We equip press shops and steelworks with handling plant. Our customers move dies, plate and weldments of up to 20 t between bays that no common crane serves. Rails in the floor would cross their truck lanes, and fork trucks of that size are too large and too dear. They need a low, flat, trackless battery transfer cart. A crane loads it, and an operator walks beside it with a pendant or radio remote. It may move only while a key is held. A stop button must be on the hand control and on the cart.

The cart works indoors on dry concrete, with one short ramp between halls. The customers already own 48 V chargers. Their fitters service the cart with ordinary tools and a workshop crane, and must be able to tow it when it is dead. We expect to sell 60 carts a year.

| Need | Target or limit |
|---|---|
| Payload | 20,000 kg spread over the deck; 120% of that at standstill |
| Deck | at least 2,800 x 1,800 mm, at most 800 mm high |
| Overall length and width | at most 4,000 x 2,250 mm |
| Floor clearance | at least 50 mm |
| Own mass | at most 5,500 kg |
| Speed, laden, level | 18 to 25 m/min |
| Swept radius in the tightest turn | at most 3.3 m |
| Ramp | 2°, up to 10 m long: start and hold, laden |
| Stopping distance, laden, down the ramp | at most 0.5 m |
| Travel per charge, laden, level | at least 4 km |
| Supply and drives | 48 V, 6 kW installed |
| Cost to build | at most €40,000 |

---

**What the ramp and the casters ask**

I allow 4.5 t for the cart, so 24.5 t rolls. At 2% rolling resistance that takes 24.5 × 9.81 × 0.02 = 4.8 kN on the level. The 2° ramp adds 8.4 kN, 13.2 kN in all.

The swept radius decides the layout. If the cart turns about the middle of a fixed axle near its tail, its far front corner sweeps 2.95 m. So I put two fixed wheels 1,200 mm behind the middle, two casters in front, and one driven, steered wheel pair on the centre line, 1,670 mm ahead of the fixed axle. It steers ±110°, past the 90° that a turn on the spot needs.

Two other layouts lose. Four steered and driven corners need four of everything, which works against the cost limit. Driving the two fixed wheels at different speeds saves the steering. But I estimate 5.2 kN to swing each laden caster sideways, 2.4 m ahead of the fixed axle: 25 kN m. On a half track of 680 mm the two fixed wheels would need 18 kN each. My steered pair does it with 25/1.67 = 15 kN.

To keep the casters that easy, each wheel is two crowned halves, one loose on the axle, with 140 mm of trail.

**Keeping one wheel pair on the floor**

A drive unit bolted to a stiff frame loses the floor at the foot of the ramp. One pressed down by springs alone can bear no more than the 30 kN on the empty cart's front before the casters lift, and grips with 30 × 0.6 = 18 kN. A tight turn takes 15 with the load in the middle, but about 21 with it 500 mm further forward. So the grip must grow with the load. The front of the frame stands on a welded rocker, pivoted 950 mm ahead of the middle, which carries the casters in front and the drive unit 480 mm behind.

With 20 t in the middle the pivot takes 196 × 1,200/2,150 = 110 kN of it. The drive wheels get 110/590 of that, 20 kN, so they bear 43 kN; going astern, with the casters swung forward, 74 kN. Two coil springs of 5.6 kN each hold the empty cart's grip. The rocker swings 2° each way, and the ramp's foot and crest use 1.6°.

Each pivot pin is 70 mm of hardened 42CrMo4. It carries 58 kN about 70 mm from its support: 58,000 × 70/33,700 = 120 MPa.

**Traction and steering**

A 4.5 kW motor gives 28.6 N m at 1,500 rpm. A 20:1 planetary reducer and two spur stages, 33:67 and 18:40, make 90.2:1. On 390 mm wheels that is 20.4 m/min, and 28.6 × 90.2 × 0.9 = 2,320 N m rated, 4,640 peak. The level needs 940 N m and the ramp 2,570, so the motor runs 11% over its rating for the half minute that 10 m takes.

The spring-applied brake holds 60 × 90.2 = 5,410 N m, where the ramp asks 8.4 × 195 = 1,640.

The axle's two spherical roller bearings, 60 mm bore, carry 37 kN each of the weight. A sideways skid shifts 44 × 195/322 = 27 kN onto one of them, and under the full brake the gear's tooth force adds 54 × 408/322 = 68 kN on its side. Side thrust is harder on the legs: 74 × 0.6 = 44 kN goes into one 40 mm leg, 245 mm below its joint. The screws stand 20 mm from the leg's edge, so they must hold 44 × 245/20 = 540 kN. Four M20 of class 10.9 give 660 kN.

Turning the laden twin wheels at standstill takes about 74 × 0.6 × 0.065 = 2,900 N m. A 1.5 kW servo with a 70:1 reducer and a 20-tooth pinion on the 110 teeth of a slewing ring gives 1,610 N m rated and 4,060 peak. The two motors use up the 6 kW.

**A frame within 5.5 t**

If the 24 t test load stands in the middle, it bends the frame with 235 × 1.2 × 0.95/2.15 = 125 kN m, half in each main beam. Straight boxes 160 mm deep would see 138 MPa. I let the beams belly down to 378 mm between the axles: 40 MPa and eight times the stiffness. Over the casters they rise to 125 mm.

A bare 12 mm deck between beams 1,080 mm apart would reach 223 MPa under the spread test load, too near the yield of S235. Each millimetre more would add 50 kg toward the mass limit. So 12 mm plate lies on a grid of channels and ribs.

At 60 carts a year I laser-cut the plates, saw rolled channels and weld. Plates that bend do so at radii the brake can fold. Rocker, caster forks and drive legs are S355; seats on welded parts are machined after welding. The repeated shapes pay for patterns: 480 ductile iron bearing housings a year and 480 cast steel wheel cores in three shapes, with draft and machining stock. The gear cover is cast too, because it must hold oil round two large gears. Shafts are turned and ground; gears are hobbed and case-hardened 16MnCr5. Tyres are bought polyurethane bands, pressed on.

**Battery and leads**

Four laden kilometres take 4.8 × 4,000 = 19.2 MJ, 5.3 kWh at the wheels, or 7.6 kWh at 70% efficiency. Steering and controls bring it to about 8. At 80% discharge a 200 Ah battery gives 7.7 kWh, too little; 320 Ah gives 12.3. I take 24 flooded lead-acid cells. Lithium would be lighter, but mass is not short and money is. The price is charging gas, so a fan and slots in the hatch vent the bay.

Motor and signal leads run in separate tubes, hang slack before the rocker, then drop through the steering axis. A rubber grommet grips them there, so they twist in the long loop above it.

**Building and servicing**

The beams are welded first, then cross members, channels and deck. The rocker is jacked up against its springs and its pins go in through the front hatch. Wheel sets bolt on from below. The drive unit is built on the bench and screwed up from above through the same hatch. Battery, skirts and control box follow. For towing, a handwheel on the rear skirt lifts the brake; a switch then keeps the cart from driving. Slings on the lifting lugs could not hold it back, so a 20 mm tow eye on the front end channel takes a rigid bar with a fork and a 40 mm pin, which is bought with the cart. Laden up the ramp, with the dead drive wheels standing crosswise and the casters still swung forward, the bar pulls 13.2 + 74 × 0.6 = 58 kN. Between two ribs 360 mm apart that bends the eye with 58,000 × 90/35,500 = 147 MPa.

**Against the brief**

- Payload and 120% test: to be tested. By calculation the test load puts 40 MPa on the main beams and 143 on the pivot pins; deck grid, rocker and wheels await the load test.
- Deck: met, 2,800 x 2,000 mm behind the stop bar, 700 mm high.
- Overall size: met, about 3,630 x 2,030 mm over control box, tow eye and buttons.
- Floor clearance: met, on the level 80 mm under the skirts and 70 under the gear case. The ramp's foot and crest take 19 mm, so skirts that end at 60 would leave 41; these leave 61. Squash and wear of the tyres may use up 11 mm of that, then the tyres are changed.
- Own mass: met, about 4,600 kg.
- Speed: met, 20.4 m/min.
- Swept radius: met, 2.95 m.
- Ramp: partly missed. With the casters trailing, climbing and holding need a friction of at most 0.24, or 0.32 with the load 500 mm astern. Reversing uphill on the ramp, fully laden, is another matter. Traction then lifts the drive wheels while the casters still have to swing, and they will slip. Change direction on the level, where it takes 0.56 of the 0.6 I assume, but all of it with the load 500 mm further forward; that is to be tested. More grip needs the pivot further back, where the frame tips sooner. I ask the buyer: may the cart run on down to the level first?
- Stopping: 0.21 m calculated. Nose down the wheels hold 16 kN, the slope takes 8.4, and 0.31 m/s² is left. A load 500 mm astern leaves them 13 kN and makes it 0.33 m. To be tested.
- Travel per charge: met by calculation, with half as much again in hand.
- Supply and drives: met, 48 V and 6 kW.
- Cost: not costed. One drive unit, lead-acid cells, rolled sections and bought tyres serve it.
- Hand controls: pendant and remote have a stop button each, the cart six. That it moves only while a key is held rests on the logic board's program, which isn't shown here.
- Chargers: open. They must suit flooded cells, stay within 80 A and feed the fan 24 V through the socket. I ask the buyer: do the customers' do so?
- Service: wheel sets and drive unit come off with hand tools and a crane, but new tyres need a press. Have the customers one?

Not every weak spot can stay. A lone load over the casters lifts the fixed wheels at 15 × 2,150/250 = 129 kN, 13 t, and near the front edge at 6 t, so heavy pieces go on from the middle outward. A stop bar across the deck, 1,200 mm ahead of the middle, keeps any piece over 500 mm long centred behind the pivot. Five pegs, 150 mm tall, close the strip ahead of it: the gaps between them are 475 mm at most, and on their single row no heavy piece stands. 2,800 mm of deck remains. The rocker evens the floor lengthwise only; tyres and frame must take a twist between left and right, and how much they can take is still to be worked out. Each side has two stop buttons, for nobody on the right could reach across 2 m of deck to those on the left. But nothing senses obstacles: safety scanners at opposite corners must stop the cart short of people. Their reach, their places in the skirts and their part in the stop chain have to be worked out. Under tow the dead drive wheels keep the angle at which they stopped, and skid where the bar leads elsewhere; that is to be tested.

The model that follows has no scanners yet. No release before they are worked out, drawn and tested, the load, grip, stopping, towing and held-key tests are passed, twist and cost are worked out and the buyer has answered.

design.py (build123d, millimetres) builds the pieces and their assembly, and ends with product, the parts list, where each made piece names the folder of its shop programs. Its other words: bodies: what moves as one, the first standing still; joins: how the copies of a body hold; joints: a tree, each at 0 in the pose drawn; stops: copies that meet at the end of a range; couples: gears, screws, belts and cables; followers: pushed along until they touch; rolls: how it runs on the floor; springs: their two ends; cables: drawn only; order: each copy with the way it comes from, and how far; show: about six seconds of the product at work; along: threaded on before the wire is fixed; carries: the load of its use; yearly: how many are made in a year; spec: the ratings, loads, sizes and flows of such a product; drives: what moves each axis; tools: tool points with their payload; unit: two parts of one bought reducer or screw; tolerances: datums, sizes and fits that matter, by piece. Part 1 of 5:

FILE: design.py
"""20 t trackless battery transfer cart: a welded deck on two fixed wheels and a sprung rocker, which shares its load between two casters and one steered drive unit."""
import functools
import math

from build123d import *


# ---- Body
SIDE_L, WIDTH, CORNER_R, CORNER_T = 3000, 2000, 100, 6
LENGTH = SIDE_L + 2 * CORNER_R
DECK_Z, DECK_T, FLOOR_GAP = 700, 12, 80
UNDER = DECK_Z - DECK_T
BAND_H, BAND_W, BAND_T = 240, 85, 10  # UPN 240, drawn with parallel flanges as thin as its web
BAND_Z = UNDER - BAND_H
END_L = WIDTH - 2 * CORNER_R
SHEET, SHEET_R, SEAM = 3, 4, 4
SKIRT_H = BAND_Z - SEAM - FLOOR_GAP
LUG_X, LUG_W, LUG_H, LUG_T, LUG_EYE = (-1092, 758), 94, 200, 20, 50
OPENING_W, OPENING_H, OPENING_R = 256, 196, 16
VENT_X, VENT_Z = (-714, 1092), 272
VENT_R, VENT_TOP, VENT_EAR, VENT_DROP, VENT_SLIT, VENT_TIE = 156, 102, 180, 46, 6, 10
VENT_HUB, VENT_ARC, VENT_ARC_W, VENT_SLOT = 72, 104, 28, (92, 34)
LID_X, LID_Y, LID_L, LID_W, LID_T, LID_RIM, LID_SINK = 1430, 375, 320, 290, 8, 50, 18
LID_SCREWS = [(i * (LID_L - LID_RIM) / 2, j * (LID_W - LID_RIM) / 2) for i in (-1, 1) for j in (-1, 1)]
STOP_BAR, STOP_BAR_X, STOP_BAR_L = 50, 1200, 1900  # a square bar across the deck; loads lie behind it
DECK_PEG_H, DECK_PEG_X, DECK_PEGS = 150, 1420, (-900, -375, 150, 600, 900)  # they close the strip ahead of the bar, clear of the service lid
TOW_W, TOW_L, TOW_T, TOW_HOLE, TOW_AT, TOW_Z = 400, 110, 20, 42, 60, 620  # tow eye, as wide as the two nose grid ribs behind it
POST_LEG, POST_T, POST_Z, POST_HOLE = 40, 6, 86, 24  # skirt posts
SIDE_POSTS, END_POSTS, SCREW_ROWS = (-1470, -925, -460, 0, 460, 925, 1470), (-870, -335, 335, 870), (106, 420)
FAR_SEAM, SEAM_SCREW, OPENING_SCREW = 480, 21, 167  # the far skirt is three panels, screwed on both sides of each seam and opening
FAR_POSTS = sorted([SIDE_POSTS[0], 0, SIDE_POSTS[-1], *[x + s * off for row, off in ((LUG_X, OPENING_SCREW), ((-FAR_SEAM, FAR_SEAM), SEAM_SCREW)) for x in row for s in (-1, 1)]])
STOP_X, STOP_Z, DISH_W, DISH_H, DISH_RIM, DISH_DEPTH = 1390, 317, 115, 135, 15.5, 20  # stop buttons in the side skirts
DISH_SCREWS = [(i * (DISH_W - 17) / 2, j * (DISH_H - 17) / 2) for i in (-1, 1) for j in (-1, 1)]
END_STOP_Y, SKIRT_FITTINGS = -780, {"isolator": (-430, 215), "release": (-430, 380)}  # stop button in the front skirt; u and z on the rear one

# ---- Frame under the deck
STATION, TRACK = 1100, 1360
BEAM_W, BEAM_T, BEAM_Z, BELLY_Z, NOSE_Z, BELLY_X, HAUNCH_X, FLANGE_INSET, FLANGE_R = 280, 12, 528, 310, 563, (-770, 560), (-980, 1030), 10, 24
BELLY = [(HAUNCH_X[0], BEAM_Z), (BELLY_X[0], BELLY_Z), (BELLY_X[1], BELLY_Z), (HAUNCH_X[1], NOSE_Z)]
BEAM_IN, BEAM_OUT, BEAM_CLEAR = (TRACK - BEAM_W) / 2, (TRACK + BEAM_W) / 2, BEAM_W - 2 * BEAM_T
BEAM_END, BAND_TIP = LENGTH / 2 - BAND_T, LENGTH / 2 - BAND_W
DEEP_RIBS, END_RIBS, NOSE_RIBS, RIB_T, SNIPE = (-600, -260, 80, 420), (-1365, -1035), (1110, 1380), 10, 15
FLANGE_LIFT = FLANGE_INSET + BEAM_T / 2
FLANGE_LINE = [(x, z + FLANGE_LIFT) for x, z in ((-BEAM_END + RIB_T, BEAM_Z), *BELLY, (BEAM_END - RIB_T, NOSE_Z))]
CROSS_H, CROSS_W, CROSS_T, MIDDLE_W, LONG_Y = UNDER - BEAM_Z, 65, 8, 80, 340  # UPN 160, drawn like the UPN 240
BAND_NOTCH, CROSS_NOTCH = (17, 11), (14, 9.5)  # at root and tip: the tapered flanges of UPN 240 and UPN 160 (DIN 1026), and 1.5 of gap
LONG_L, BAY_X = STATION - MIDDLE_W / 2, (STATION + MIDDLE_W / 2) / 2
OUTRIGGERS, OUTRIGGER_KNEE, GRID_Y, GRID_H = (-1400, LUG_X[0], -758, -250, 250, LUG_X[1], STATION, 1400), 905, 180, 120
BULKHEAD_T, BULKHEAD_NOTCH = 25, (60, 70)  # the front cross member, notched over the rocker's beams
LEDGE, HATCH_GAP, HATCH_RIB_H, HATCH_RIB_T, HATCH_RIBS = 25, 2, 90, 20, range(-400, 401, 200)  # 5 t on a block of 200 x 200 gives 135 MPa in one rib
HATCH_L, HATCH_W = LONG_L + 2 * LEDGE, 2 * (LONG_Y + LEDGE)
HATCH_VENT, HATCH_VENT_Y, RIB_VENT, RIB_VENT_PITCH, RIB_VENTS = (150, 16), 320, (60, 20), 120, 5  # no gas stays between the ribs; the slots lie beside the cells
FAN, FAN_T, FAN_HOLE, FAN_PITCH = 120, 38, 116, 105  # draws the charging gas from under the battery hatch
FAN_SCREWS = [(i * FAN_PITCH / 2, j * FAN_PITCH / 2) for i in (-1, 1) for j in (-1, 1)]
OUTLET_D, OUTLET_Z, OUTLETS = 25, 648, range(-140, 141, 35)  # where the gas leaves, above the control box
STOP_TUBE_D, STOP_TUBE_T, STOP_TUBE_Y, STOP_TUBE_L = 20, 2, 890, 2840
FIXED_X, AXLE_PLATE_T, ARCH_H, WELD_GAP = -1200, 20, 30, 0.2
CONDUIT_D, CONDUIT_T, CONDUIT_Z, CONDUIT_X = 60, 3, 430, (-1395, -120)
CONDUIT_Y, CONDUIT_BORE, STOP_TUBE_BORE = LONG_Y + CONDUIT_D / 2, CONDUIT_D - 2 * CONDUIT_T, STOP_TUBE_D - 2 * STOP_TUBE_T

# ---- Rocker
# The frame stands on the fixed wheels and on this rocker's pivot. The rocker carries the casters and the drive unit, and two springs press its tail down.
# Going ahead, the drive wheels bear 23 kN empty, 43 with 20 t in the middle, 52 with 20 t 500 ahead of it and 35 with 20 t 500 astern; going astern, 25 empty and 74 laden.
PIVOT_X, PIVOT_Z = 950, BEAM_Z + CROSS_H / 2
ROCKER_T, ROCKER_Y, ROCKER_Z, ROCKER_TAIL_TOP, ROCKER_TOP, ROCKER_R = 40, 475, 350, 422, 676, 20
ROCKER_IN, ROCKER_BACK_X, ROCKER_KNEE_X, ROCKER_NECK_Z, ROCKER_TIP = ROCKER_Y - ROCKER_T / 2, 300, 800, 620, (1370, 568)
JAW_X, JAW_Z, JAW_GAP, JAW_R = (860, 1090), 452, 1, 8  # the jaw under the caster beam; the casters swing below it
CASTER_BEAM_L, CASTER_BEAM_W, CASTER_BEAM_T, CASTER_BEAM_Z, CASTER_BEAM_WAIST, CASTER_BEAM_THREAD = 1620, 360, 50, 498, (860, 90), 30
CASTER_BEAM_TOP = CASTER_BEAM_Z + CASTER_BEAM_T
TIE_T, TIE_ARCH_Z, TIE_ARCH_Y, TIE_CROWN_Y, TIE_SHOULDER_Z, TIE_SHOULDER_Y = 25, 425, (200, 380), 300, 498, (332, 410)
PIN_D, PIN_L, PIN_THREAD, PIN_HOLE, PIVOT_BUSH, PIVOT_FLANGE = 70, 460, 20, 80, (70, 75, 50), (90, 2.5)  # ISO 3547 flanged bush: bore, outside, length; its flange
BOSS_D, BOSS_RISE, BOSS_COLLAR, BOSS_COLLAR_L, ROCKER_BOSS_L = 100, 6, 108, 36, 112
PIN_Y, PIN_BOLT_Y, PIN_BOLT_LEAN = ROCKER_Y - ROCKER_BOSS_L / 2 - PIVOT_FLANGE[1], BEAM_OUT + BOSS_COLLAR_L / 2, 45
SPRING_X, SPRING_D, SPRING_WIRE, SPRING_COILS, SPRING_FREE = 190, 110, 16, 9, 313  # 89 N/mm: 5.6 kN each as fitted, 3.3 to 8 over the swing
SPRING_SEAT_D, SPRING_SEAT_T, SPRING_SPIGOT_D, SPRING_SEAT_H = 116, 8, 74, 28
SPRING_L = UNDER - ROCKER_TAIL_TOP - 2 * SPRING_SEAT_T
TROUGH_X, TROUGH_L, TROUGH_W = 340, 180, 100  # it carries the leads beside the carrier, over the fork's swing

# ---- Fasteners and fits
PITCH = {3: 0.5, 4: 0.7, 5: 0.8, 6: 1, 8: 1.25, 10: 1.5, 12: 1.75, 16: 2, 20: 2.5}
TAP_DRILL = {3: 2.5, 4: 3.3, 5: 4.2, 6: 5, 8: 6.8, 10: 8.5, 12: 10.2, 16: 14, 20: 17.5}
CLEAR = {4: 4.5, 5: 5.5, 6: 6.6, 8: 9, 10: 11, 12: 12.5, 16: 17.5, 20: 22}
SOCKET_HEAD = {4: (7, 3), 5: (8.5, 4), 8: (13, 6), 10: (16, 8), 12: (18, 10), 16: (24, 14), 20: (30, 17)}  # ISO 4762: head, key
HEXAGON = {10: (16, 6.4), 16: (24, 10)}  # ISO 4017: across flats, head
BUTTON_HEAD = {5: (9.5, 2.75, 3), 6: (10.5, 3.3, 4)}  # ISO 7380: head, height, key
KEYS = {48: (14, 9, 5.5, 3.8), 80: (22, 14, 9, 5.4)}  # DIN 6885: width, height, depth in shaft and hub
TIGHT, PRESS, SHRINK, SLIP, RUN, LEAD_IN, DRAFT = 0.02, 0.08, 0.08, 0.04, 0.05, 1, 1.5
FLOAT, CLINCH_D = 0.5, 6.4  # end play at a bearing's outer ring; hole for a self-clinching nut M5
CLAMP_D = 6.6  # holes by which pieces too wide for the vise are screwed to the mill's plate
CLAMPS = {"caster beam": [(x, y) for x in (-790, 790) for y in (-155, 155)], "caster plate": [(x, y) for x in (-160, 105) for y in (-105, 105)], "fork plate": [(x, y) for x in (-45, 45) for y in (-235, 235)],
          "carrier": [(x, y) for x in (-170, 170) for y in (-190, 190)], "leg": [(-70, 227), (70, 227), (0, 170)], "housing": [(-95, -93), (95, -93)], "cover": [(0, 134), (138, 134), (-134, 0)]}

# ---- Load wheels
WHEEL_D, CORE_D = 390, 290  # 400 on a core of 300 would not swing in the lathe
WHEEL_W, CORE_BORE, CORE_HUB, CORE_RIM, CORE_WEB, TYRE_BAND, TWIN_GAP = 250, 105, 150, 246, 50, 5, 10
AXLE_Z = WHEEL_D / 2
# A caster has two crowned halves, one loose on the axle, and a long trail: under 48 kN each swivels with 5.2 kN.
CASTER_X, CASTER_Y, TRAIL, CROWN, CASTER_WEB = 1200, 630, 140, 2, 40
CASTER_W = (WHEEL_W - TWIN_GAP) / 2
WHEEL_BUSH, THRUST_D, THRUST_T, THRUST_PLAY, THRUST_FLANGE = (100, CORE_BORE, 115), 126, 2, 0.2, 4  # ISO 3547: bore, outside, length
THRUST_IN, THRUST_OUT = TWIN_GAP / 2 - THRUST_PLAY - THRUST_T, WHEEL_W / 2 + THRUST_PLAY + THRUST_T
LOAD_BEARING, LOAD_SEAL, LOCK_NUT = (90, 160, 40), (100, 130, 12), (90, 120, 16)  # 22218, DIN 3760 and KMK 18: bore, outside, width
HOUSING_Y, HOUSING_W, HOUSING_R, HOUSING_LIP, CENTRE_H, FOOT_L, FOOT_T, FOOT_BOLT = 133, 60, 104, 13.5, 110, 310, 35, 130
FOOT_SPOT, FOOT_Z = 36, AXLE_Z + CENTRE_H
JOURNAL_Y = HOUSING_Y + HOUSING_LIP + FLOAT
NUT_Y = JOURNAL_Y + LOAD_BEARING[2]
AXLE_END, AXLE_COLLAR, COLLAR_W, RELIEF_W, NUT_PITCH = NUT_Y + 18, 116, 5, 4, 2
CAP_D, CAP_T, CAP_HAT, CAP_ROOM, CAP_H, CAP_SPIGOT, CAP_PCD = 200, 8, 150, 136, 22, 5.5, 182
DOWEL_D, DOWEL_L = 12, 30
CASTER_RING, STEERING_RING = (170, 250, 330), (210, 290, 370)  # slewing rings: bore, race, outside
RING_H, RING_STEP, RING_LAND, RING_BOLTS, RING_PILOT = 60, 6, 16, 12, 2
CASTER_RING_Z = CASTER_BEAM_Z + RING_PILOT - RING_H
PLATE_T, FORK_HOLE, FORK_NOSE, FORK_BACK, FORK_LAND = 25, 160, 135, 190, 10  # the caster plate swings inside the flanges of the band
CASTER_PLATE_Z = CASTER_RING_Z + RING_PILOT - PLATE_T

# ---- Drive unit, with z along the axles from the middle between the twin wheels toward the gears
DRIVE_X, DRIVE_D, DRIVE_W, DRIVE_CORE = 470, WHEEL_D, 120, CORE_D  # the gear case rides 70 over the floor, 10 lower than the skirts
DRIVE_HUB, DRIVE_RIM, DRIVE_WEB, DRIVE_SEAT = 130, CORE_RIM, 40, 80
DRIVE_Z, TWIN_OUT = DRIVE_D / 2, TWIN_GAP / 2 + DRIVE_W
DRIVE_BEARING, DRIVE_SEAL, LAY_BEARING = (60, 110, 28), (75, 100, 10), (35, 80, 21)  # 22212, DIN 3760 and 21307
SLEEVE_FLANGE, SLEEVE_LEAD = (98, 5), (3, 1.2)  # the flange covers the hub's keyway; the lip slides on over a cone of 22 degrees
O_RING, O_GROOVE, O_GROOVE_AT = (60, 3), (64.8, 4), 11  # ISO 3601: bore and cord, squeezed by 20%; the groove's diameter and width
LEG_IN, LEG_T, LEG_HALF, LEG_SCREW_X, LEG_DOWEL, LEG_R, LEG_NECK = 135, 40, 243, (-223, -191, 191, 223), 100, 90, 60
LEG_SCREW, LEG_SCREW_L, LEG_THREAD, LEG_SINK = 20, 50, 35, 4  # class 10.9, tightened to 520 N m; the heads are sunk to pass under the carrier's stop peg
LEG_OUT = LEG_IN + LEG_T
DRIVE_JOURNAL = LEG_OUT - DRIVE_BEARING[2]
FORK_Z, FORK_R, FORK_TAIL = 440, 300, 85
LEG_TOP = FORK_Z - DRIVE_Z
BACKLASH, PRESSURE = 0.12, math.radians(20)
FAST_M, INPUT_TEETH, LAY_GEAR_TEETH, FAST_W, INPUT_W = 3, 33, 67, 40, 54
SLOW_M, LAY_TEETH, AXLE_TEETH, SLOW_W = 5, 18, 40, 48
LAY_X = SLOW_M * (LAY_TEETH + AXLE_TEETH) / 2
INPUT_X = LAY_X + FAST_M * (INPUT_TEETH + LAY_GEAR_TEETH) / 2
FAST_Z = LEG_OUT + 4
SLOW_Z = FAST_Z + FAST_W + 4
AXLE_GEAR_END, LAY_PINION_W, LAY_SEAT, LAY_COLLAR, LAY_HUB, AXLE_HUB = SLOW_Z + SLOW_W, 55, 48, 48, 62, 78
LAY_END = FAST_Z + FAST_W + LAY_PINION_W + 4
END_PLATE_D, END_PLATE_T, END_WASHER_D, END_WASHER_T = 74, 10, 42, 4
DRIVE_CAP_D, DRIVE_CAP_HAT, DRIVE_CAP_ROOM, DRIVE_CAP_H, DRIVE_CAP_PCD = 156, 112, 98, 30, 134
WHEEL_KEY_L, LAY_KEY_L = 100, 36
SPLINE_M, SPLINE_TEETH, SPLINE_BORE, SPLINE_RELIEF, SPLINE_RUN_OUT = 1.5, 37, 53, 51, 14  # involute spline of the axle gear: 50 MPa on its flanks under the full brake
INPUT_SPLINE = STEER_SPLINE = (8, 32, 38, 6)  # ISO 14: splines, inner and outer diameter, width; under 90 MPa at the peak
COVER_ROOMS = ((0, 113), (LAY_X, 113), (INPUT_X, 72))  # centre and radius round each gear
COVER_WALL, COVER_DEPTH, COVER_FLANGE, COVER_FLANGE_T, COVER_KEEL, COVER_BOSS, COVER_PAD = 8, 119, 30, 14, 125, 104, 14
WAIST_R, WAIST_SCREW = 24, (LAY_X / 2, -115)  # between the two large gears the wall draws in, for a screw in the middle of the keel
COVER_H = COVER_DEPTH + COVER_WALL
COVER_HOLE_R = (134, 138, 93)
COVER_PLUGS, PLUG_BOSS = ((20, -16), (LAY_X / 2, 78)), 36  # oil level and breather; the lowest rollers of all three bearings dip in the oil
DRAIN = (LAY_X + 45, -94)  # a key reaches it past the tyre
REDUCER_RATIO, REDUCER_D, REDUCER_L, REDUCER_PILOT, REDUCER_PCD, REDUCER_FLANGE, REDUCER_FLANGE_T, REDUCER_THREAD = 20, 150, 140, 110, 200, 170, 14, 20
MOTOR_D, MOTOR_L, MOTOR_RPM, BRAKE_D, BRAKE_L, ENCODER_D, ENCODER_L = 180, 290, 1500, 165, 66, 58, 32
MOTOR_STUDS, MOTOR_BOX, STUD_Y = (-85, -40), (70, 100, 70), 138  # both glands lie between the legs
RELEASE_Y, RELEASE_REACH = 135, 40  # the brake's hand release, and its cable's abutment
TRACTION_RATIO = REDUCER_RATIO * LAY_GEAR_TEETH / INPUT_TEETH * AXLE_TEETH / LAY_TEETH  # 90.2: 16.6 rpm, 20.4 m/min
STEER_M, RING_TEETH, STEER_TEETH, STEER_W, STEER_RANGE = 4, 110, 20, 40, 110
STEER_X = -STEER_M * (RING_TEETH + STEER_TEETH) / 2
STEER_RATIO, STEER_D, STEER_L, STEER_FLANGE, STEER_FLANGE_T, STEER_PILOT, STEER_PCD = 70, 115, 130, 124, 12, 90, 145
SERVO_D, SERVO_L, SERVO_RPM, SERVO_PLUGS = 100, 150, 3000, (-50, -115)
STEER_RING_Z = FORK_Z + PLATE_T - RING_PILOT
STEER_PINION_Z = FORK_Z + PLATE_T + 3
CARRIER_Z = STEER_RING_Z + RING_H - RING_PILOT
PEG_R, PEG_ANGLE, PEG_D, PEG_H, PEG_SHANK, PEG_THREAD = 260, 126, 30, 38, 24, 17  # the pegs meet at 119 degrees
SENSOR_ANGLE, SENSOR_D, SENSOR_L, SENSOR_GAP = 10, 18, 80, 4  # the limit switches trip at 111 to 112 degrees; their nuts set the gap
GUARD_BACK, GUARD_HALF, GUARD_L, GUARD_H = 52, 60, 90, 52
GUARD_LINE = [(-GUARD_HALF, GUARD_L), (-GUARD_HALF, 0), (GUARD_HALF, 0), (GUARD_HALF, GUARD_L)]
CARRIER_X, CARRIER_W, CARRIER_T = (-355, 310), 460, 40
CARRIER_TOP, TROUGH_Y = CARRIER_Z + CARRIER_T, (CARRIER_W + TROUGH_W) / 2
TROUGH_LINE = [(s * (TROUGH_W - SHEET) / 2, z) for s, z in ((-1, CARRIER_T - 4), (-1, SHEET / 2), (1, SHEET / 2), (1, CARRIER_T - 4))]
GUTTER_L, GUTTER_Z, GUTTER_H, GUTTER_SCREWS = 240, 398, 37, CLAMPS["leg"][:2]  # the cable tray over the tyres
GUTTER_LINE = [(s * (LEG_IN - SHEET / 2), z) for s, z in ((-1, GUTTER_H), (-1, SHEET / 2), (1, SHEET / 2), (1, GUTTER_H))]
GROMMET_Z, GROMMET_T = FORK_Z + 10, 12
LEADS = {"M+": (13, 20, 55), "M-": (13, 20, 27), "servo": (14, -30, 41), "earth": (8, 50, 12), "release": (6, 0, 0), "servo encoder": (6, -30, -14), "brake": (6, 45, -28), "encoder": (6, 10, -42)}  # diameter, and place by the steering axis

# ---- Brake release on the rear skirt, with z outward from the face of its frame
# A screw draws the pull cable: 250 N at the brake's lever are up to 1,300 N after the cable's bends, and 35 N at the handwheel's rim.
# Within two turns, before the cable is taut, a cone on the spindle forces a switch in the stop chain open.
RELEASE_THREAD, RELEASE_STROKE, RELEASE_PIN, RELEASE_COLLAR = 16, 30, 4, (24, 17)
RELEASE_FRAME, RELEASE_WINDOW, RELEASE_NUT_L, RELEASE_SCREW = (76, 142, 25), (40, 102), 20, 28
RELEASE_TAIL, RELEASE_WAIST, RELEASE_CONE, RELEASE_SWITCH_Z = (12, -100), (7, -68, -58), 4.5, -66
HANDWHEEL_D, HANDWHEEL_RIM, HANDWHEEL_BORE, HANDWHEEL_HUB = 125, 16, 12, (28, 22)
SWIVEL_THREAD, SWIVEL_L, ADJUSTER_THREAD, SWITCH_D, SWITCH_L, PLUNGER_D, PLUNGER_GAP, PLUNGER_TRAVEL = (6, 10), 16, 10, 12, 70, 6, 0.3, 3

# ---- Battery
CELL_L, CELL_W, CELL_H, CELL_POLE, POLE_D, POLE_H, CELL_ROWS, CELL_COLUMNS = 198, 83, 410, 55, 22, 30, 3, 8
CRADLE_Z, CRADLE_H, CRADLE_W, CRADLE_T, CRADLE_R, TRAY_T, TRAY_R, TRAY_PLAY, TRAY_LIP, TRAY_SIDE = 100, 490, 80, 10, 12, 5, 6, 0.5, 50, 380
TRAY_Z = CRADLE_Z + CRADLE_T
CELL_Z = TRAY_Z + TRAY_T
BANK_L, BANK_W = CELL_COLUMNS * CELL_W + 2 * TRAY_PLAY, CELL_ROWS * CELL_L + 2 * TRAY_PLAY
TRAY_L, TRAY_BOLT_X, TRAY_BOLT_Y, BAR_W, BAR_T = BANK_L + 2 * (TRAY_LIP + 36), BANK_L / 2 + TRAY_LIP + 16, 220, 36, 6
BAR_BOLT_X, TRAY_EYE, TRAY_EYE_AT = BANK_L / 2 + TRAY_LIP - 16, 30, (BANK_L / 2 + 45, TRAY_SIDE - 50)
POLE_THREAD, POLE_FUSE_L, POLE_FUSE_FOOT, POLE_FUSE_H = 18, 60, 10, 26
CRADLE_LINE = [(s * (LONG_Y - CRADLE_T / 2), z) for s, z in ((-1, CRADLE_H), (-1, CRADLE_T / 2), (1, CRADLE_T / 2), (1, CRADLE_H))]
TRAY_LINE = [(s * (BANK_W + TRAY_T) / 2, z) for s, z in ((-1, TRAY_SIDE), (-1, TRAY_T / 2), (1, TRAY_T / 2), (1, TRAY_SIDE))]
TRAY_END_LINE = [(TRAY_T / 2, 0), (TRAY_T / 2, CELL_H - TRAY_T / 2), (TRAY_LIP, CELL_H - TRAY_T / 2)]

# ---- Control box and pendant box. On the end wall u runs to the right, v up from the box's floor, w outward.
BOX_W, BOX_H, BOX_D, BOX_Z = 600, 495, 279, 130
STORE_W, STORE_H, STORE_D, STORE_Z, STORE_U, STORE_LIP = 220, 470, 220, 190, 480, 150
BOX_IN, HALF = BOX_W - 2 * SHEET, SHEET / 2
BOX_LINE = [(-BOX_D, HALF), (-HALF, HALF), (-HALF, BOX_H - HALF), (-BOX_D, BOX_H - HALF)]
STORE_LINE = [(HALF - STORE_D, STORE_LIP), (HALF - STORE_D, HALF), (-HALF, HALF), (-HALF, STORE_H - HALF), (-STORE_D, STORE_H - HALF)]
BOX_BOLTS, STORE_BOLTS = [(u, v) for u in (-272, 272) for v in (355, 455)], [(-45, 400), (45, 400)]
GLANDS, GLAND_V, GLAND_D, GLAND_BORE = (-170, 0, 170), 58, 63, 46
MOUNT_W, MOUNT_RISE, MOUNT_V = 490, 25, (108, 484)  # mounting plate
MOUNT_LINE = [(s * u, w) for s, order in ((-1, 1), (1, -1)) for u, w in ((BOX_IN / 2 - 5, HALF), (MOUNT_W / 2, HALF), (MOUNT_W / 2, MOUNT_RISE - HALF))[::order]]
PANEL_W, PANEL_FLANGE, PANEL_GAP, PANEL_CLEAR = 245, 20, 6, 2  # control panel, which draws out past the hinge screws and clears roof and floor
PANEL_LINE = [(s * (BOX_IN / 2 - PANEL_GAP - HALF), PANEL_W - w) for s, w in ((-1, PANEL_FLANGE), (-1, HALF), (1, HALF), (1, PANEL_FLANGE))]
TAB_W, TAB_H, TAB_HOLE, TAB_U, PANEL_GROMMET, GROMMET_D = 30, 25, 15, 250, (-255, 190), 12
PANEL_SCREWS = [(s * TAB_U, v) for v in (SHEET + TAB_HOLE, BOX_H - SHEET - TAB_HOLE) for s in (-1, 1)]
BUTTON_D, GAUGE_D, BUTTON_L, PANEL_NUT_T, PANEL_PLAY = 22, 52, 34, 6, 0.3  # IEC 60947-5-1 mounting holes of 22.3
CONTROLS = {"angle": (-180, 410), "gauge": (0, 410), "lamp": (-95, 410), "key": (95, 410), "selector": (180, 410)}
SIDE_FITTINGS = {"sounder": (150, 400), "aerial": (150, 325), "charge": (150, 250), "pendant": (150, 30)}  # w and v
STORE_GLAND = (60, 150)
WINDOW, WINDOW_V, WINDOW_LAP, DOOR_STOP, KNOB = (440, 100), 410, 15, (0, 290), (260, 268)  # door
GASKET_W, GASKET_T, GASKET_SQUEEZE, DOOR_RETURN = 15, 5, 1.5, 20
DOOR_W = BOX_D + GASKET_T - GASKET_SQUEEZE
DOOR_LINE = [(-DOOR_W - w, BOX_H / 2 + s * (BOX_H / 2 + SHEET_R + HALF)) for s, w in ((-1, SHEET - DOOR_RETURN), (-1, HALF), (1, HALF), (1, SHEET - DOOR_RETURN))]
LATCH_L, LATCH_TURN, SPINDLE_D, SPINDLE_SQUARE, CAM_L, CAM_W, CAM_T, CATCH_OFF = 16, 90, 12, 8, 35, 13, 3, 42  # quarter-turn latch
CATCH = (KNOB[0], KNOB[1] - CATCH_OFF)
HINGE_V, HINGE_H, HINGE_OFF, HINGE_HOLE, HINGE_PITCH, DOOR_RANGE = (90, 405), 60, 6, 30, 36, 110
# Switchgear: place, foot plate, case, screw holes and terminals
GEAR = {
    "traction": ((-120, 205), (220, 170), (184, 170, 72), [(u, v) for u in (-101, 101) for v in (-70, 70)], {"B+": (-66, -40), "M+": (-22, -40), "M-": (22, -40), "B-": (66, -40), "logic": (55, 50), "encoder": (15, 50)}),
    "steering": ((-180, 395), (100, 160), (100, 124, 56), [(0, -71), (0, 71)], {"B+": (-32, -40), "motor": (0, -40), "B-": (32, -40), "encoder": (-30, 35), "angle": (0, 35), "logic": (30, 35)}),
    "contactor": ((-60, 395), (70, 140), (70, 104, 70), [(0, -61), (0, 61)], {"in": (-12, 30), "out": (-12, -30), "coil": (22, 0), "auxiliary": (22, 30)}),
    "precharge": ((-10, 395), (26, 100), (26, 64, 28), [(0, -42), (0, 42)], {"in": (0, 18), "out": (0, -18)}),
    "fuse": ((28, 215), (44, 170), (44, 130, 30), [(0, -75), (0, 75)], {"in": (0, -42), "out": (0, 42), "control": (0, 0), "charge": (0, 21)}),
    "steering fuse": ((28, 395), (44, 120), (44, 84, 30), [(0, -51), (0, 51)], {"in": (0, -26), "out": (0, 26)}),
    "converter": ((150, 165), (160, 90), (124, 90, 38), [(-71, 0), (71, 0)], {"in+": (-40, -25), "in-": (-40, 5), "out": (40, 25)}),
    "receiver": ((150, 430), (140, 80), (104, 80, 44), [(-61, 0), (61, 0)], {"logic": (0, -20), "aerial": (-30, 20)}),
}
GEAR_FOOT, STUD_H = 5, 16
BOARD_AT, BOARD_L, BOARD_W, BOARD_T, STANDOFF = (150, 300), 170, 160, 1.6, 12  # logic board
BOARD_HOLES = [(i * (BOARD_L / 2 - 5), j * (BOARD_W / 2 - 5)) for i in (-1, 1) for j in (-1, 1)]
BOARD_PLUGS = {name: (u, s * (BOARD_W / 2 - 10)) for s, row in (
    (-1, {"supply": -66, "stop": -52, "skirt stops": -38, "release": -24, "contactor": -10, "brake": 10, "sounder": 30, "lamp": 42, "auxiliary": 54, "charger": 66}),
    (1, {"pendant": -62, "receiver": -33, "selector": -9, "left limit": 6, "right limit": 19, "traction": 37, "steering": 59})) for name, u in row.items()}


# ---------------------------------------------------------------- Sketches and features that many pieces share
def polar(radius, degrees, x=0):
    return (x + radius * math.cos(math.radians(degrees)), radius * math.sin(math.radians(degrees)))


def circle_of(diameter, count, start=0, x=0):
    return [polar(diameter / 2, start + 360 * k / count, x) for k in range(count)]


def stepped(z, steps, edge=LEAD_IN, bore=False):
    """A turned outline (r, z) from steps (diameter, end), with a chamfer on every sharp edge."""
    points, out = [], -1 if bore else 1
    for k, (d, end) in enumerate(steps):
        drops = [out * (d - steps[j][0]) / 2 if 0 <= j < len(steps) else math.inf for j in (k - 1, k + 1)]
        first, last = (min(edge, drop / 2) for drop in drops)
        points += [(d / 2 - out * first, z), (d / 2, z + first)] if first > 0 else [(d / 2, z)]
        points += [(d / 2, end - last), (d / 2 - out * last, end)] if last > 0 else [(d / 2, end)]
        z = end
    return points


def turned(outside, inside=None):
    """The half section between two outlines, to be revolved about z."""
    inside = inside or [(0, outside[0][1]), (0, outside[-1][1])]
    with BuildSketch(Plane.XZ) as section:
        Polygon(*outside, *inside[::-1], align=None)
    return section.sketch


def folded(line, thickness, radius):
    """The section of a sheet that is bent along a middle line (x, z)."""
    with BuildSketch(Plane.XZ) as section:
        with BuildLine():
            FilletPolyline(*line, radius=radius + thickness / 2)
        trace(line_width=thickness)
    return section.sketch


def belted(circles, grow=0):
    """The outline that a belt takes round circles (x, radius) in a row."""
    circles = [(x, r + grow) for x, r in circles]
    with BuildSketch() as outline:
        for (x0, r0), (x1, r1) in zip(circles, circles[1:]):
            lean = math.degrees(math.acos((r0 - r1) / (x1 - x0)))
            Polygon(polar(r0, -lean, x0), polar(r1, -lean, x1), polar(r1, lean, x1), polar(r0, lean, x0), align=None)
        for x, r in circles:
            with Locations((x, 0)):
                Circle(r)
    return outline.sketch


def half_tooth(module, teeth, r, backlash=BACKLASH):
    """Half the angle that an involute tooth takes at a radius."""
    pitch, involute = module * teeth / 2, lambda a: math.tan(a) - a
    return math.degrees((math.pi * module / 2 - backlash) / (2 * pitch) + involute(PRESSURE) - involute(math.acos(min(pitch * math.cos(PRESSURE) / r, 1))))


def toothed(module, teeth, z=0):
    """Involute teeth, the first on +x."""
    pitch, half = module * teeth / 2, functools.partial(half_tooth, module, teeth)
    base, root, tip = pitch * math.cos(PRESSURE), pitch - 1.25 * module, pitch + module
    corner = module * (0.2 + 4.5 / teeth)  # the fillet that the hob leaves
    foot, run_out = max(base, root + corner), half(root + corner) + math.degrees(corner / root)
    radii = [foot + (tip - foot) * (k / 6) ** 1.5 for k in range(7)]
    edges = []
    for middle in (360 * k / teeth for k in range(teeth)):
        spot = lambda r, angle, middle=middle: Vector(*polar(r, middle + angle), z)
        for side in (-1, 1):
            edges += [Edge.make_spline([spot(r, side * half(r)) for r in radii]), Edge.make_tangent_arc(spot(root, side * run_out), -side * Vector(*polar(1, middle + side * run_out + 90)), spot(root + corner, side * half(root + corner)))]
            edges += [Edge.make_line(spot(root + corner, side * half(base)), spot(base, side * half(base)))] if base > root + corner else []
        edges += [Edge.make_three_point_arc(spot(tip, -half(tip)), spot(tip, 0), spot(tip, half(tip))), Edge.make_three_point_arc(spot(root, run_out), spot(root, 180 / teeth), spot(root, 360 / teeth - run_out))]
    return Face(Wire(edges))


def rod(d, z0, z1, mode=Mode.ADD, at=((0, 0),)):
    with Locations(*[(x, y, (z0 + z1) / 2) for x, y in at]):
        Cylinder(d / 2, abs(z1 - z0), mode=mode)


def holes(d, z0, z1, at=((0, 0),)):
    rod(d, z0, z1, Mode.SUBTRACT, at)


def block(x, y, z, mode=Mode.ADD):
    with Locations((sum(x) / 2, sum(y) / 2, sum(z) / 2)):
        Box(abs(x[1] - x[0]), abs(y[1] - y[0]), abs(z[1] - z[0]), mode=mode)


def seat(d, top, depth, at=((0, 0),), edge=LEAD_IN):
    """A bore down from top (up, if depth is negative), with its lead-in."""
    holes(d, top - depth, top, at)
    with Locations(*[Location((x, y, top), (180 * (depth > 0), 0, 0)) for x, y in at]):
        Cone(d / 2 + edge, d / 2, edge, align=(Align.CENTER, Align.CENTER, Align.MIN), mode=Mode.SUBTRACT)


def tapped(d, depth, *places):
    """Blind threads, drilled three pitches deeper."""
    with Locations(*places):
        Hole(d / 2, depth)
        Hole(TAP_DRILL[d] / 2, depth + 3 * PITCH[d])


def hub_keyway(bore, z0, z1):
    width, _, _, depth = KEYS[bore]
    block((0, bore / 2 + depth), (-width / 2, width / 2), (z0, z1), Mode.SUBTRACT)


def straight_splines(count, inner, outer, width, hub=False):
    """The outline of straight-sided splines; it closes inside their inner diameter, which centres the hub."""
    half, root = width / 2 - TIGHT * (not hub), inner / 2 - 1.5
    tip = outer / 2 + 0.3 if hub else math.sqrt(outer ** 2 - width ** 2) / 2
    return [tuple(Vector(x, y).rotate(Axis.Z, 360 * k / count))[:2] for k in range(count) for x, y in ((root, -half), (tip, -half), (tip, half), (root, half))]


def involute_splines(module, teeth, bore):
    """The outline of the broach for an involute spline."""
    radii = (bore / 2 - 0.2, module * teeth / 2, module * (teeth / 2 + 1.2))
    return [polar(r, 360 * k / teeth + s * half_tooth(module, teeth, r, 0)) for k in range(teeth) for s in (-1, 1) for r in radii[::-s]]


def prism(outline, z0, z1, mode=Mode.ADD):
    with BuildSketch(Plane.XY.offset(z0)) as section:
        Polygon(*outline, align=None)
    extrude(section.sketch, z1 - z0, dir=(0, 0, 1), mode=mode)


def key_outline(shaft, length, z):
    """A key's plan, on the floor of its seat on the +x side of the shaft."""
    width, _, depth, _ = KEYS[shaft]
    with BuildSketch(Plane.YZ.offset(shaft / 2 - depth)) as plan:
        with Locations((0, z)):
            SlotOverall(length, width, rotation=90)
    return plan.sketch


def channel(height, flange, wall):
    with BuildSketch() as section:
        Rectangle(height, flange, align=(Align.CENTER, Align.MIN))
        with Locations((0, wall)):
            Rectangle(height - 2 * wall, flange, align=(Align.CENTER, Align.MIN), mode=Mode.SUBTRACT)
    return section.sketch


def both_sides(half):
    return half + [(-x, y) for x, y in half[::-1]]


# ---------------------------------------------------------------- Frame
def make_deck():
    with BuildPart() as part:
        with BuildSketch():
            RectangleRounded(LENGTH, WIDTH, CORNER_R)
            with Locations((-BAY_X, 0), (BAY_X, 0)):  # hatches over battery and drive unit
                RectangleRounded(HATCH_L, HATCH_W, DECK_T, mode=Mode.SUBTRACT)
            with Locations((LID_X, LID_Y)):
                RectangleRounded(LID_L - 2 * LID_RIM, LID_W - 2 * LID_RIM, 20, mode=Mode.SUBTRACT)
        extrude(amount=DECK_T)
        holes(8, 0, DECK_T, [(LID_X + x, LID_Y + y) for x, y in LID_SCREWS])
    return part.part


def notch(web, tip, depths):
    """The upper corner of a plate that goes into a channel, from the channel's web to the tip of its flange."""
    return [(web, UNDER - depths[0] - SNIPE), (web + math.copysign(SNIPE, tip - web), UNDER - depths[0]), (tip, UNDER - depths[1]), (tip, UNDER)]


def make_beam_web():
    with BuildPart() as part:
        with BuildSketch():
            Polygon(*BELLY, (BEAM_END, NOSE_Z), *both_sides(notch(BEAM_END, BAND_TIP, BAND_NOTCH)), (-BEAM_END, BEAM_Z), align=None)
            with Locations((PIVOT_X, PIVOT_Z)):
                Circle(BOSS_D / 2, mode=Mode.SUBTRACT)
        extrude(amount=BEAM_T)
    return part.part


def make_top_flange():
    with BuildPart() as part:
        with BuildSketch():
            Rectangle(2 * BAND_TIP, BEAM_CLEAR)
        extrude(amount=BEAM_T)
    return part.part


def make_bottom_flange():
    with BuildPart() as part:
        extrude(folded(FLANGE_LINE, BEAM_T, FLANGE_R), BEAM_CLEAR / 2, both=True)
    return part.part


def beam_rib(bottom):
    """A diaphragm, from the top flange down to the bottom one; the snipes clear the seams and vent the box."""
    with BuildPart() as part:
        with BuildSketch():
            Rectangle(BEAM_CLEAR, UNDER - bottom - FLANGE_INSET - 2 * BEAM_T, align=(Align.CENTER, Align.MAX))
            chamfer(vertices(), SNIPE)
        extrude(amount=RIB_T)
    return part.part


def make_deep_rib():
    return beam_rib(BELLY_Z)


def make_end_rib():
    return beam_rib(BEAM_Z)


def make_nose_rib():
    return beam_rib(NOSE_Z)


def make_side_channel():
    with BuildPart() as part:
        extrude(channel(BAND_H, BAND_W, BAND_T), SIDE_L / 2, both=True)
    return part.part


def make_end_channel():
    with BuildPart() as part:
        extrude(channel(BAND_H, BAND_W, BAND_T), END_L / 2, both=True)
    return part.part


BAND_HOLES = [(BAND_Z + BAND_H / 2 - z, u) for u, z in [(u, BOX_Z + v) for u, v in BOX_BOLTS] + [(STORE_U + u, STORE_Z + v) for u, v in STORE_BOLTS]]
OUTLET_HOLES = [(BAND_Z + BAND_H / 2 - OUTLET_Z, u) for u in OUTLETS]


def make_box_channel():
    with BuildPart() as part:
        extrude(channel(BAND_H, BAND_W, BAND_T), END_L / 2, both=True)
        with Locations(Plane.XZ), Locations(*BAND_HOLES):
            Hole(10 / 2, BAND_T)
        with Locations(Plane.XZ), Locations(*OUTLET_HOLES):
            Hole(OUTLET_D / 2, BAND_T)
    return part.part


def make_cross_channel():
    """It carries the battery's fan."""
    with BuildPart() as part:
        extrude(channel(CROSS_H, CROSS_W, CROSS_T), BEAM_IN, both=True)
        with Locations(Plane.XZ):
            Hole(FAN_HOLE / 2, CROSS_T)
            with Locations(*FAN_SCREWS):
                Hole(4 / 2, CROSS_T)
    return part.part


def make_long_channel():
    with BuildPart() as part:
        extrude(channel(CROSS_H, CROSS_W, CROSS_T), LONG_L / 2, both=True)
    return part.part


PIN_HOLE_AT = PIVOT_X - BAY_X


def make_pin_channel():
    """A long channel of the drive's bay; the rocker's pin goes in through its hole."""
    with BuildPart() as part:
        extrude(channel(CROSS_H, CROSS_W, CROSS_T), LONG_L / 2, both=True)
        with Locations(Plane.XZ), Locations((0, PIN_HOLE_AT)):
            Hole(PIN_HOLE / 2, CROSS_T)
    return part.part


def make_bulkhead():
    wide, high = BULKHEAD_NOTCH
    with BuildPart() as part:
        with BuildSketch():
            Rectangle(2 * BEAM_IN, UNDER - NOSE_Z, align=(Align.CENTER, Align.MIN))
            with Locations((-ROCKER_Y, 0), (ROCKER_Y, 0)):
                RectangleRounded(wide, 2 * high, 10, mode=Mode.SUBTRACT)
        extrude(amount=BULKHEAD_T)
    return part.part


def make_middle_beam():
    with BuildPart() as part:
        with BuildSketch():
            RectangleRounded(CROSS_H, MIDDLE_W, 1.5 * CROSS_T)
            RectangleRounded(CROSS_H - 2 * CROSS_T, MIDDLE_W - 2 * CROSS_T, 0.5 * CROSS_T, mode=Mode.SUBTRACT)
        extrude(amount=BEAM_IN, both=True)
    return part.part


def make_outrigger():
    upper = notch(WIDTH / 2 - BAND_T, WIDTH / 2 - BAND_W, BAND_NOTCH)
    lower = [(y, BAND_Z + UNDER - z) for y, z in upper[2::-1]]
    with BuildPart() as part:
        with BuildSketch():
            Polygon((BEAM_OUT, BEAM_Z), (OUTRIGGER_KNEE, BEAM_Z), *lower, *upper, (BEAM_OUT + SNIPE, UNDER), (BEAM_OUT, UNDER - SNIPE), align=None)
        extrude(amount=RIB_T)
    return part.part


def make_grid_rib():
    start, low = STATION + CROSS_T, UNDER - GRID_H
    with BuildPart() as part:
        with BuildSketch():
            Polygon((start, low), (BEAM_END, low), *notch(BEAM_END, BAND_TIP, BAND_NOTCH), *notch(start, STATION + CROSS_W, CROSS_NOTCH)[::-1], align=None)
        extrude(amount=RIB_T)
    return part.part


def make_nose_grid_rib():
    start, low = STATION + BULKHEAD_T, UNDER - GRID_H
    with BuildPart() as part:
        with BuildSketch():
            Polygon((start, low), (BEAM_END, low), *notch(BEAM_END, BAND_TIP, BAND_NOTCH), (start, UNDER), align=None)
        extrude(amount=RIB_T)
    return part.part


def make_corner():
    with BuildPart() as part:
        with BuildSketch():
            Circle(CORNER_R)
            Circle(CORNER_R - CORNER_T, mode=Mode.SUBTRACT)
            Rectangle(CORNER_R, CORNER_R, align=(Align.MIN, Align.MIN), mode=Mode.INTERSECT)
        extrude(amount=UNDER - FLOOR_GAP)
    return part.part


def make_lifting_lug():
    with BuildPart() as part:
        with BuildSketch():
            Rectangle(LUG_W, LUG_H - LUG_W / 2, align=(Align.CENTER, Align.MAX))
            with Locations((0, LUG_W / 2 - LUG_H)):
                Circle(LUG_W / 2)
                Circle(LUG_EYE / 2, mode=Mode.SUBTRACT)
        extrude(amount=LUG_T)
    return part.part


def make_skirt_post():
    with BuildPart() as part:
        with BuildSketch():
            Polygon((0, 0), (POST_LEG, 0), (POST_LEG, POST_T), (POST_T, POST_T), (POST_T, POST_LEG), (0, POST_LEG), align=None)
        extrude(amount=BAND_Z - POST_Z)
        with Locations(Plane.XZ), Locations(*[(POST_HOLE, z - POST_Z) for z in SCREW_ROWS]):
            Hole(6 / 2, POST_T)
    return part.part


def tube(d, wall, length):
    with BuildPart() as part:
        with BuildSketch():
            Circle(d / 2)
            Circle(d / 2 - wall, mode=Mode.SUBTRACT)
        extrude(amount=length)
    return part.part


def make_stop_conduit():
    return tube(STOP_TUBE_D, STOP_TUBE_T, STOP_TUBE_L)


def make_conduit():
    return tube(CONDUIT_D, CONDUIT_T, CONDUIT_X[1] - CONDUIT_X[0])


AXLE_PLATES, PULL_HOLE = (FIXED_X + FOOT_L / 2, FIXED_X - FOOT_L / 2 - AXLE_PLATE_T), (-SKIRT_FITTINGS["release"][0], SKIRT_FITTINGS["release"][1])


def make_axle_plate():
    """The main beams lie on two of these, and the fixed wheels' legs stand between them."""
    with BuildPart() as part:
        with BuildSketch():
            with Locations((0, FOOT_Z)):
                Rectangle(TRACK + 2 * (HOUSING_Y + HOUSING_W), BEAM_Z - FOOT_Z, align=(Align.CENTER, Align.MIN))
                with GridLocations(TRACK, 0, 2, 1):
                    RectangleRounded(2 * HOUSING_Y, 2 * ARCH_H, 10, mode=Mode.SUBTRACT)
            with Locations((-CONDUIT_Y, CONDUIT_Z), (CONDUIT_Y, CONDUIT_Z)):
                Circle(CONDUIT_D / 2 + WELD_GAP, mode=Mode.SUBTRACT)
        extrude(amount=AXLE_PLATE_T)
        holes(STOP_TUBE_BORE, 0, AXLE_PLATE_T, [PULL_HOLE])
    return part.part

def hatch_blank():
    with BuildSketch() as blank:
        RectangleRounded(HATCH_L - 2 * HATCH_GAP, HATCH_W - 2 * HATCH_GAP, DECK_T)
        with GridLocations(HATCH_L - 200, 0, 2, 1):  # slots for lifting hooks, clear of the cells
            SlotOverall(90, 20, rotation=90, mode=Mode.SUBTRACT)
    return blank.sketch


def make_hatch():
    """Over the battery: two slots vent each pocket between its ribs."""
    blank = hatch_blank()
    with BuildPart() as part:
        with BuildSketch():
            add(blank)
            with GridLocations(HATCH_RIBS.step, 2 * HATCH_VENT_Y, len(HATCH_RIBS) - 1, 2):
                SlotOverall(*HATCH_VENT, mode=Mode.SUBTRACT)
        extrude(amount=DECK_T)
    return part.part


def make_drive_hatch():
    with BuildPart() as part:
        extrude(hatch_blank(), DECK_T)
    return part.part


def make_hatch_rib():
    """Notches in its upper edge let the fan's air sweep along under the hatch."""
    wide, deep = RIB_VENT
    with BuildPart() as part:
        with BuildSketch():
            Rectangle(2 * (LONG_Y - 2 * HATCH_GAP), HATCH_RIB_H, align=(Align.CENTER, Align.MAX))
            chamfer(vertices().group_by(Axis.Y)[0], 2 * SNIPE)
            with GridLocations(RIB_VENT_PITCH, 0, RIB_VENTS, 1):
                RectangleRounded(wide, 2 * deep, 10, mode=Mode.SUBTRACT)
        extrude(amount=HATCH_RIB_T)
    return part.part


def make_stop_bar():
    """It keeps loads centred behind the rocker's pivot."""
    with BuildPart() as part:
        with BuildSketch():
            Rectangle(STOP_BAR, STOP_BAR, align=(Align.MIN, Align.MIN))
        extrude(amount=STOP_BAR_L / 2, both=True)
    return part.part


def make_deck_peg():
    with BuildPart() as part:
        with BuildSketch():
            Rectangle(STOP_BAR, STOP_BAR)
        extrude(amount=DECK_PEG_H)
    return part.part


def make_tow_eye():
    """58 kN from a rigid tow bar bend it with 147 MPa."""
    with BuildPart() as part:
        with BuildSketch() as eye:
            Polygon((0, -TOW_W / 2), (40, -TOW_W / 2), (TOW_L, -60), (TOW_L, 60), (40, TOW_W / 2), (0, TOW_W / 2), align=None)
            fillet([v for v in eye.vertices() if v.X > 1], 30)
            with Locations((TOW_AT, 0)):
                Circle(TOW_HOLE / 2, mode=Mode.SUBTRACT)
        extrude(amount=TOW_T)
    return part.part


def make_service_lid():
    with BuildPart() as part:
        with BuildSketch():
            RectangleRounded(LID_L, LID_W, 15)
        extrude(amount=LID_T)
        with Locations(*[(x, y, LID_T) for x, y in LID_SCREWS]):
            CounterSinkHole(CLEAR[8] / 2, LID_SINK / 2, counter_sink_angle=90)
    return part.part


# ---------------------------------------------------------------- Rocker
TIES = (DRIVE_X + CARRIER_X[0] - TIE_T, DRIVE_X + CARRIER_X[1])
SPIGOT_D, BOSS_SPIGOT_L = BOSS_D - WELD_GAP, BEAM_T + BOSS_RISE
PIVOT_BOSS_OUT = stepped(-BOSS_SPIGOT_L, [(SPIGOT_D, 0), (BOSS_COLLAR, BOSS_COLLAR_L)])
PIVOT_BOSS_IN = stepped(-BOSS_SPIGOT_L, [(PIN_D, BOSS_COLLAR_L)], bore=True)
ROCKER_BOSS_OUT, ROCKER_BOSS_IN = stepped(0, [(SPIGOT_D, ROCKER_BOSS_L)]), stepped(0, [(PIVOT_BUSH[1], ROCKER_BOSS_L)], bore=True)
PIN_OUT = stepped(0, [(PIN_D - RUN, PIN_L)], 3)
SPRING_SEAT_OUT = stepped(0, [(SPRING_SEAT_D, SPRING_SEAT_T), (SPRING_SPIGOT_D, SPRING_SEAT_H)])


def swing_to(x, z, top):
    """The rocker's angle at which its corner (x, z) comes up to an underside of the frame."""
    reach = math.hypot(x - PIVOT_X, z - PIVOT_Z)
    return round(math.degrees(math.asin((top - PIVOT_Z) / reach) - math.asin((z - PIVOT_Z) / reach)), 3)


# 2 degrees each way, where the foot or the crest of a ramp of 2 degrees takes 1.6
ROCKER_RANGE = [-swing_to(TIES[0], TIE_SHOULDER_Z, BEAM_Z), swing_to(CASTER_X + CASTER_BEAM_W / 2, CASTER_BEAM_TOP, NOSE_Z)]


def make_rocker_beam():
    """Its tail carries the ties and a spring, its jaw the caster beam."""
    below = [(TIES[0], ROCKER_Z), (ROCKER_KNEE_X, ROCKER_Z), (JAW_X[0], JAW_Z), (JAW_X[1], JAW_Z), (JAW_X[1], CASTER_BEAM_TOP), (ROCKER_TIP[0], CASTER_BEAM_TOP)]
    above = [ROCKER_TIP, (STATION, ROCKER_NECK_Z), (PIVOT_X + BOSS_D / 2, ROCKER_TOP), (PIVOT_X - BOSS_D / 2, ROCKER_TOP), (ROCKER_BACK_X, ROCKER_TAIL_TOP), (TIES[0], ROCKER_TAIL_TOP)]
    with BuildPart() as part:
        with BuildSketch() as side:
            Polygon(*below, *above, align=None)
            fillet([v for v in side.vertices() if round(v.X) in (ROCKER_BACK_X, JAW_X[0], STATION)], ROCKER_R)
            with Locations((CASTER_X - CASTER_BEAM_W / 2 - JAW_R, CASTER_BEAM_TOP)):
                RectangleRounded(CASTER_BEAM_W / 2, CASTER_BEAM_T + JAW_GAP, JAW_R, align=(Align.MIN, Align.MAX), mode=Mode.SUBTRACT)
            with Locations((PIVOT_X, PIVOT_Z)):
                Circle(BOSS_D / 2, mode=Mode.SUBTRACT)
        extrude(amount=ROCKER_T)
    return part.part


def make_rocker_tie():
    """An arch over the drive unit's swing. The shoulders of the rear one meet the long channels when the drive wheels rise."""
    half = [(TIE_ARCH_Y[0], TIE_ARCH_Z), (TIE_ARCH_Y[1], ROCKER_Z), (ROCKER_IN, ROCKER_Z), (ROCKER_IN, ROCKER_TAIL_TOP), *[(y, TIE_SHOULDER_Z) for y in TIE_SHOULDER_Y[::-1]], (TIE_CROWN_Y, CARRIER_TOP)]
    with BuildPart() as part:
        with BuildSketch():
            Polygon(*both_sides(half), align=None)
            with Locations((-CONDUIT_Y, CONDUIT_Z), (CONDUIT_Y, CONDUIT_Z)):
                Circle(CONDUIT_BORE / 2, mode=Mode.SUBTRACT)
        extrude(amount=TIE_T)
    return part.part


def ring_holes(bore, race, outside):
    """The bolt holes of a slewing ring's inner and outer ring."""
    return circle_of(bore + 2 * RING_LAND, RING_BOLTS, 15), circle_of(outside - 2 * RING_LAND, RING_BOLTS, 15)


def ring_pilots(bore, race, outside):
    """The recesses that centre a slewing ring's inner and outer ring."""
    return race - 2 + 2 * RUN, outside + 2 * RUN


(RING_INNER_HOLES, RING_OUTER_HOLES), (FORK_RING_HOLES, CARRIER_RING_HOLES) = ring_holes(*CASTER_RING), ring_holes(*STEERING_RING)
(CASTER_PLATE_PILOT, CASTER_BEAM_PILOT), (FORK_PILOT, CARRIER_PILOT) = ring_pilots(*CASTER_RING), ring_pilots(*STEERING_RING)
CASTER_SEATS = [(-CASTER_Y, 0), (CASTER_Y, 0)]
CASTER_BEAM_HOLES = [(middle + x, y) for middle, _ in CASTER_SEATS for x, y in RING_OUTER_HOLES]


def make_caster_beam():
    """Drawn with its underside up, as it is machined. Its front edge meets the main beams when the drive wheels drop."""
    long, deep = CASTER_BEAM_WAIST
    with BuildPart() as part:
        with BuildSketch():
            RectangleRounded(CASTER_BEAM_L, CASTER_BEAM_W, ROCKER_R)
            with Locations((0, -CASTER_BEAM_W / 2)):
                RectangleRounded(long, 2 * deep, ROCKER_R, mode=Mode.SUBTRACT)
            with Locations(*CASTER_SEATS):
                Circle(FORK_HOLE / 2, mode=Mode.SUBTRACT)
        extrude(amount=CASTER_BEAM_T)
        seat(CASTER_BEAM_PILOT, CASTER_BEAM_T, RING_PILOT, CASTER_SEATS, edge=0.5)
        tapped(16, CASTER_BEAM_THREAD, *[(x, y, CASTER_BEAM_T - RING_PILOT) for x, y in CASTER_BEAM_HOLES])
        holes(CLAMP_D, 0, CASTER_BEAM_T, CLAMPS["caster beam"])
    return part.part


def make_spring_seat():
    with BuildPart() as part:
        revolve(turned(SPRING_SEAT_OUT), Axis.Z)
    return part.part


def make_rocker_spring():
    return tube(SPRING_D, SPRING_WIRE, SPRING_L)


def make_lead_trough():
    with BuildPart() as part:
        extrude(folded(TROUGH_LINE, SHEET, SHEET_R), TROUGH_L / 2, both=True)
    return part.part


def make_pivot_boss():
    with BuildPart() as part:
        revolve(turned(PIVOT_BOSS_OUT, PIVOT_BOSS_IN), Axis.Z)
        with Locations(Plane.YZ), Locations((0, PIN_BOLT_Y - BEAM_OUT)):
            Hole(CLEAR[12] / 2, BOSS_COLLAR)
    return part.part


def make_rocker_boss():
    with BuildPart() as part:
        revolve(turned(ROCKER_BOSS_OUT, ROCKER_BOSS_IN), Axis.Z)
    return part.part


def make_pivot_pin():
    """58 kN laden bend it with 120 MPa. The thread in its inner end takes a puller."""
    with BuildPart() as part:
        revolve(turned(PIN_OUT), Axis.Z)
        tapped(16, PIN_THREAD, (0, 0, 0))
        with Locations(Plane.YZ), Locations((0, PIN_BOLT_Y - PIN_Y)):
            Hole(CLEAR[12] / 2, PIN_D)
    return part.part


# ---------------------------------------------------------------- Skirts
def wheel_vent():
    """The wheel-shaped cut-out that lets air to the drive and the battery; ties hold its middle."""
    def figure(grow):
        with BuildSketch() as shape:
            Circle(VENT_R + grow)
            Rectangle(2 * (VENT_R + grow), VENT_R + grow, align=(Align.CENTER, Align.MIN))
            with Locations((0, VENT_TOP - VENT_DROP / 2)):
                Rectangle(2 * (VENT_EAR + grow), VENT_DROP + 2 * grow)
            with Locations((0, VENT_TOP + grow)):
                Rectangle(4 * VENT_R, VENT_R, align=(Align.CENTER, Align.MIN), mode=Mode.SUBTRACT)
        return shape.sketch

    with BuildSketch() as arc:
        Circle(VENT_ARC + VENT_ARC_W / 2)
        Circle(VENT_ARC - VENT_ARC_W / 2, mode=Mode.SUBTRACT)
        Rectangle(2 * VENT_R, VENT_R, align=(Align.CENTER, Align.MAX), mode=Mode.INTERSECT)
        Rectangle(VENT_TIE, 2 * VENT_R, mode=Mode.SUBTRACT)
    with BuildSketch() as vent:
        add(figure(0))
        add(figure(-VENT_SLIT), mode=Mode.SUBTRACT)
        with PolarLocations(VENT_R, 4, start_angle=180, angular_range=240):
            Rectangle(4 * VENT_SLIT, VENT_TIE, mode=Mode.SUBTRACT)
        with Locations((0, VENT_TOP)):
            Rectangle(VENT_SLOT[0] + 2 * VENT_TIE, 4 * VENT_SLIT, mode=Mode.SUBTRACT)
            Rectangle(*VENT_SLOT, align=(Align.CENTER, Align.MAX))
        Circle(VENT_HUB / 2)
        add(arc.sketch)
    return vent.sketch


def skirt_blank(length, posts):
    with BuildSketch() as blank:
        with Locations((0, FLOOR_GAP + SKIRT_H / 2)):
            RectangleRounded(length - 2, SKIRT_H, 2)
        with Locations(*[(x, z) for x in posts for z in SCREW_ROWS]):
            Circle(4, mode=Mode.SUBTRACT)
    return blank.sketch


def side_blank(posts):
    vent = wheel_vent()
    with BuildSketch() as blank:
        add(skirt_blank(SIDE_L, posts))
        with Locations(*[(x, FLOOR_GAP + SKIRT_H) for x in LUG_X]):
            RectangleRounded(OPENING_W, 2 * OPENING_H, OPENING_R, mode=Mode.SUBTRACT)
        with Locations(*[(x, VENT_Z) for x in VENT_X]):
            add(vent, mode=Mode.SUBTRACT)
    return blank.sketch


def dish_nuts(*places):
    return [(x + dx, STOP_Z + dz) for x in places for dx, dz in DISH_SCREWS]


def skirt_with_stops(blank, *places):
    with BuildPart() as part:
        with BuildSketch():
            add(blank)
            with Locations(*[(x, STOP_Z) for x in places]):
                RectangleRounded(DISH_W - 2 * DISH_RIM + 1, DISH_H - 2 * DISH_RIM + 1, 8, mode=Mode.SUBTRACT)
        extrude(amount=SHEET)
        holes(CLINCH_D, 0, SHEET, dish_nuts(*places))
    return part.part


def make_side_skirt():
    return skirt_with_stops(side_blank(SIDE_POSTS), -STOP_X, STOP_X)
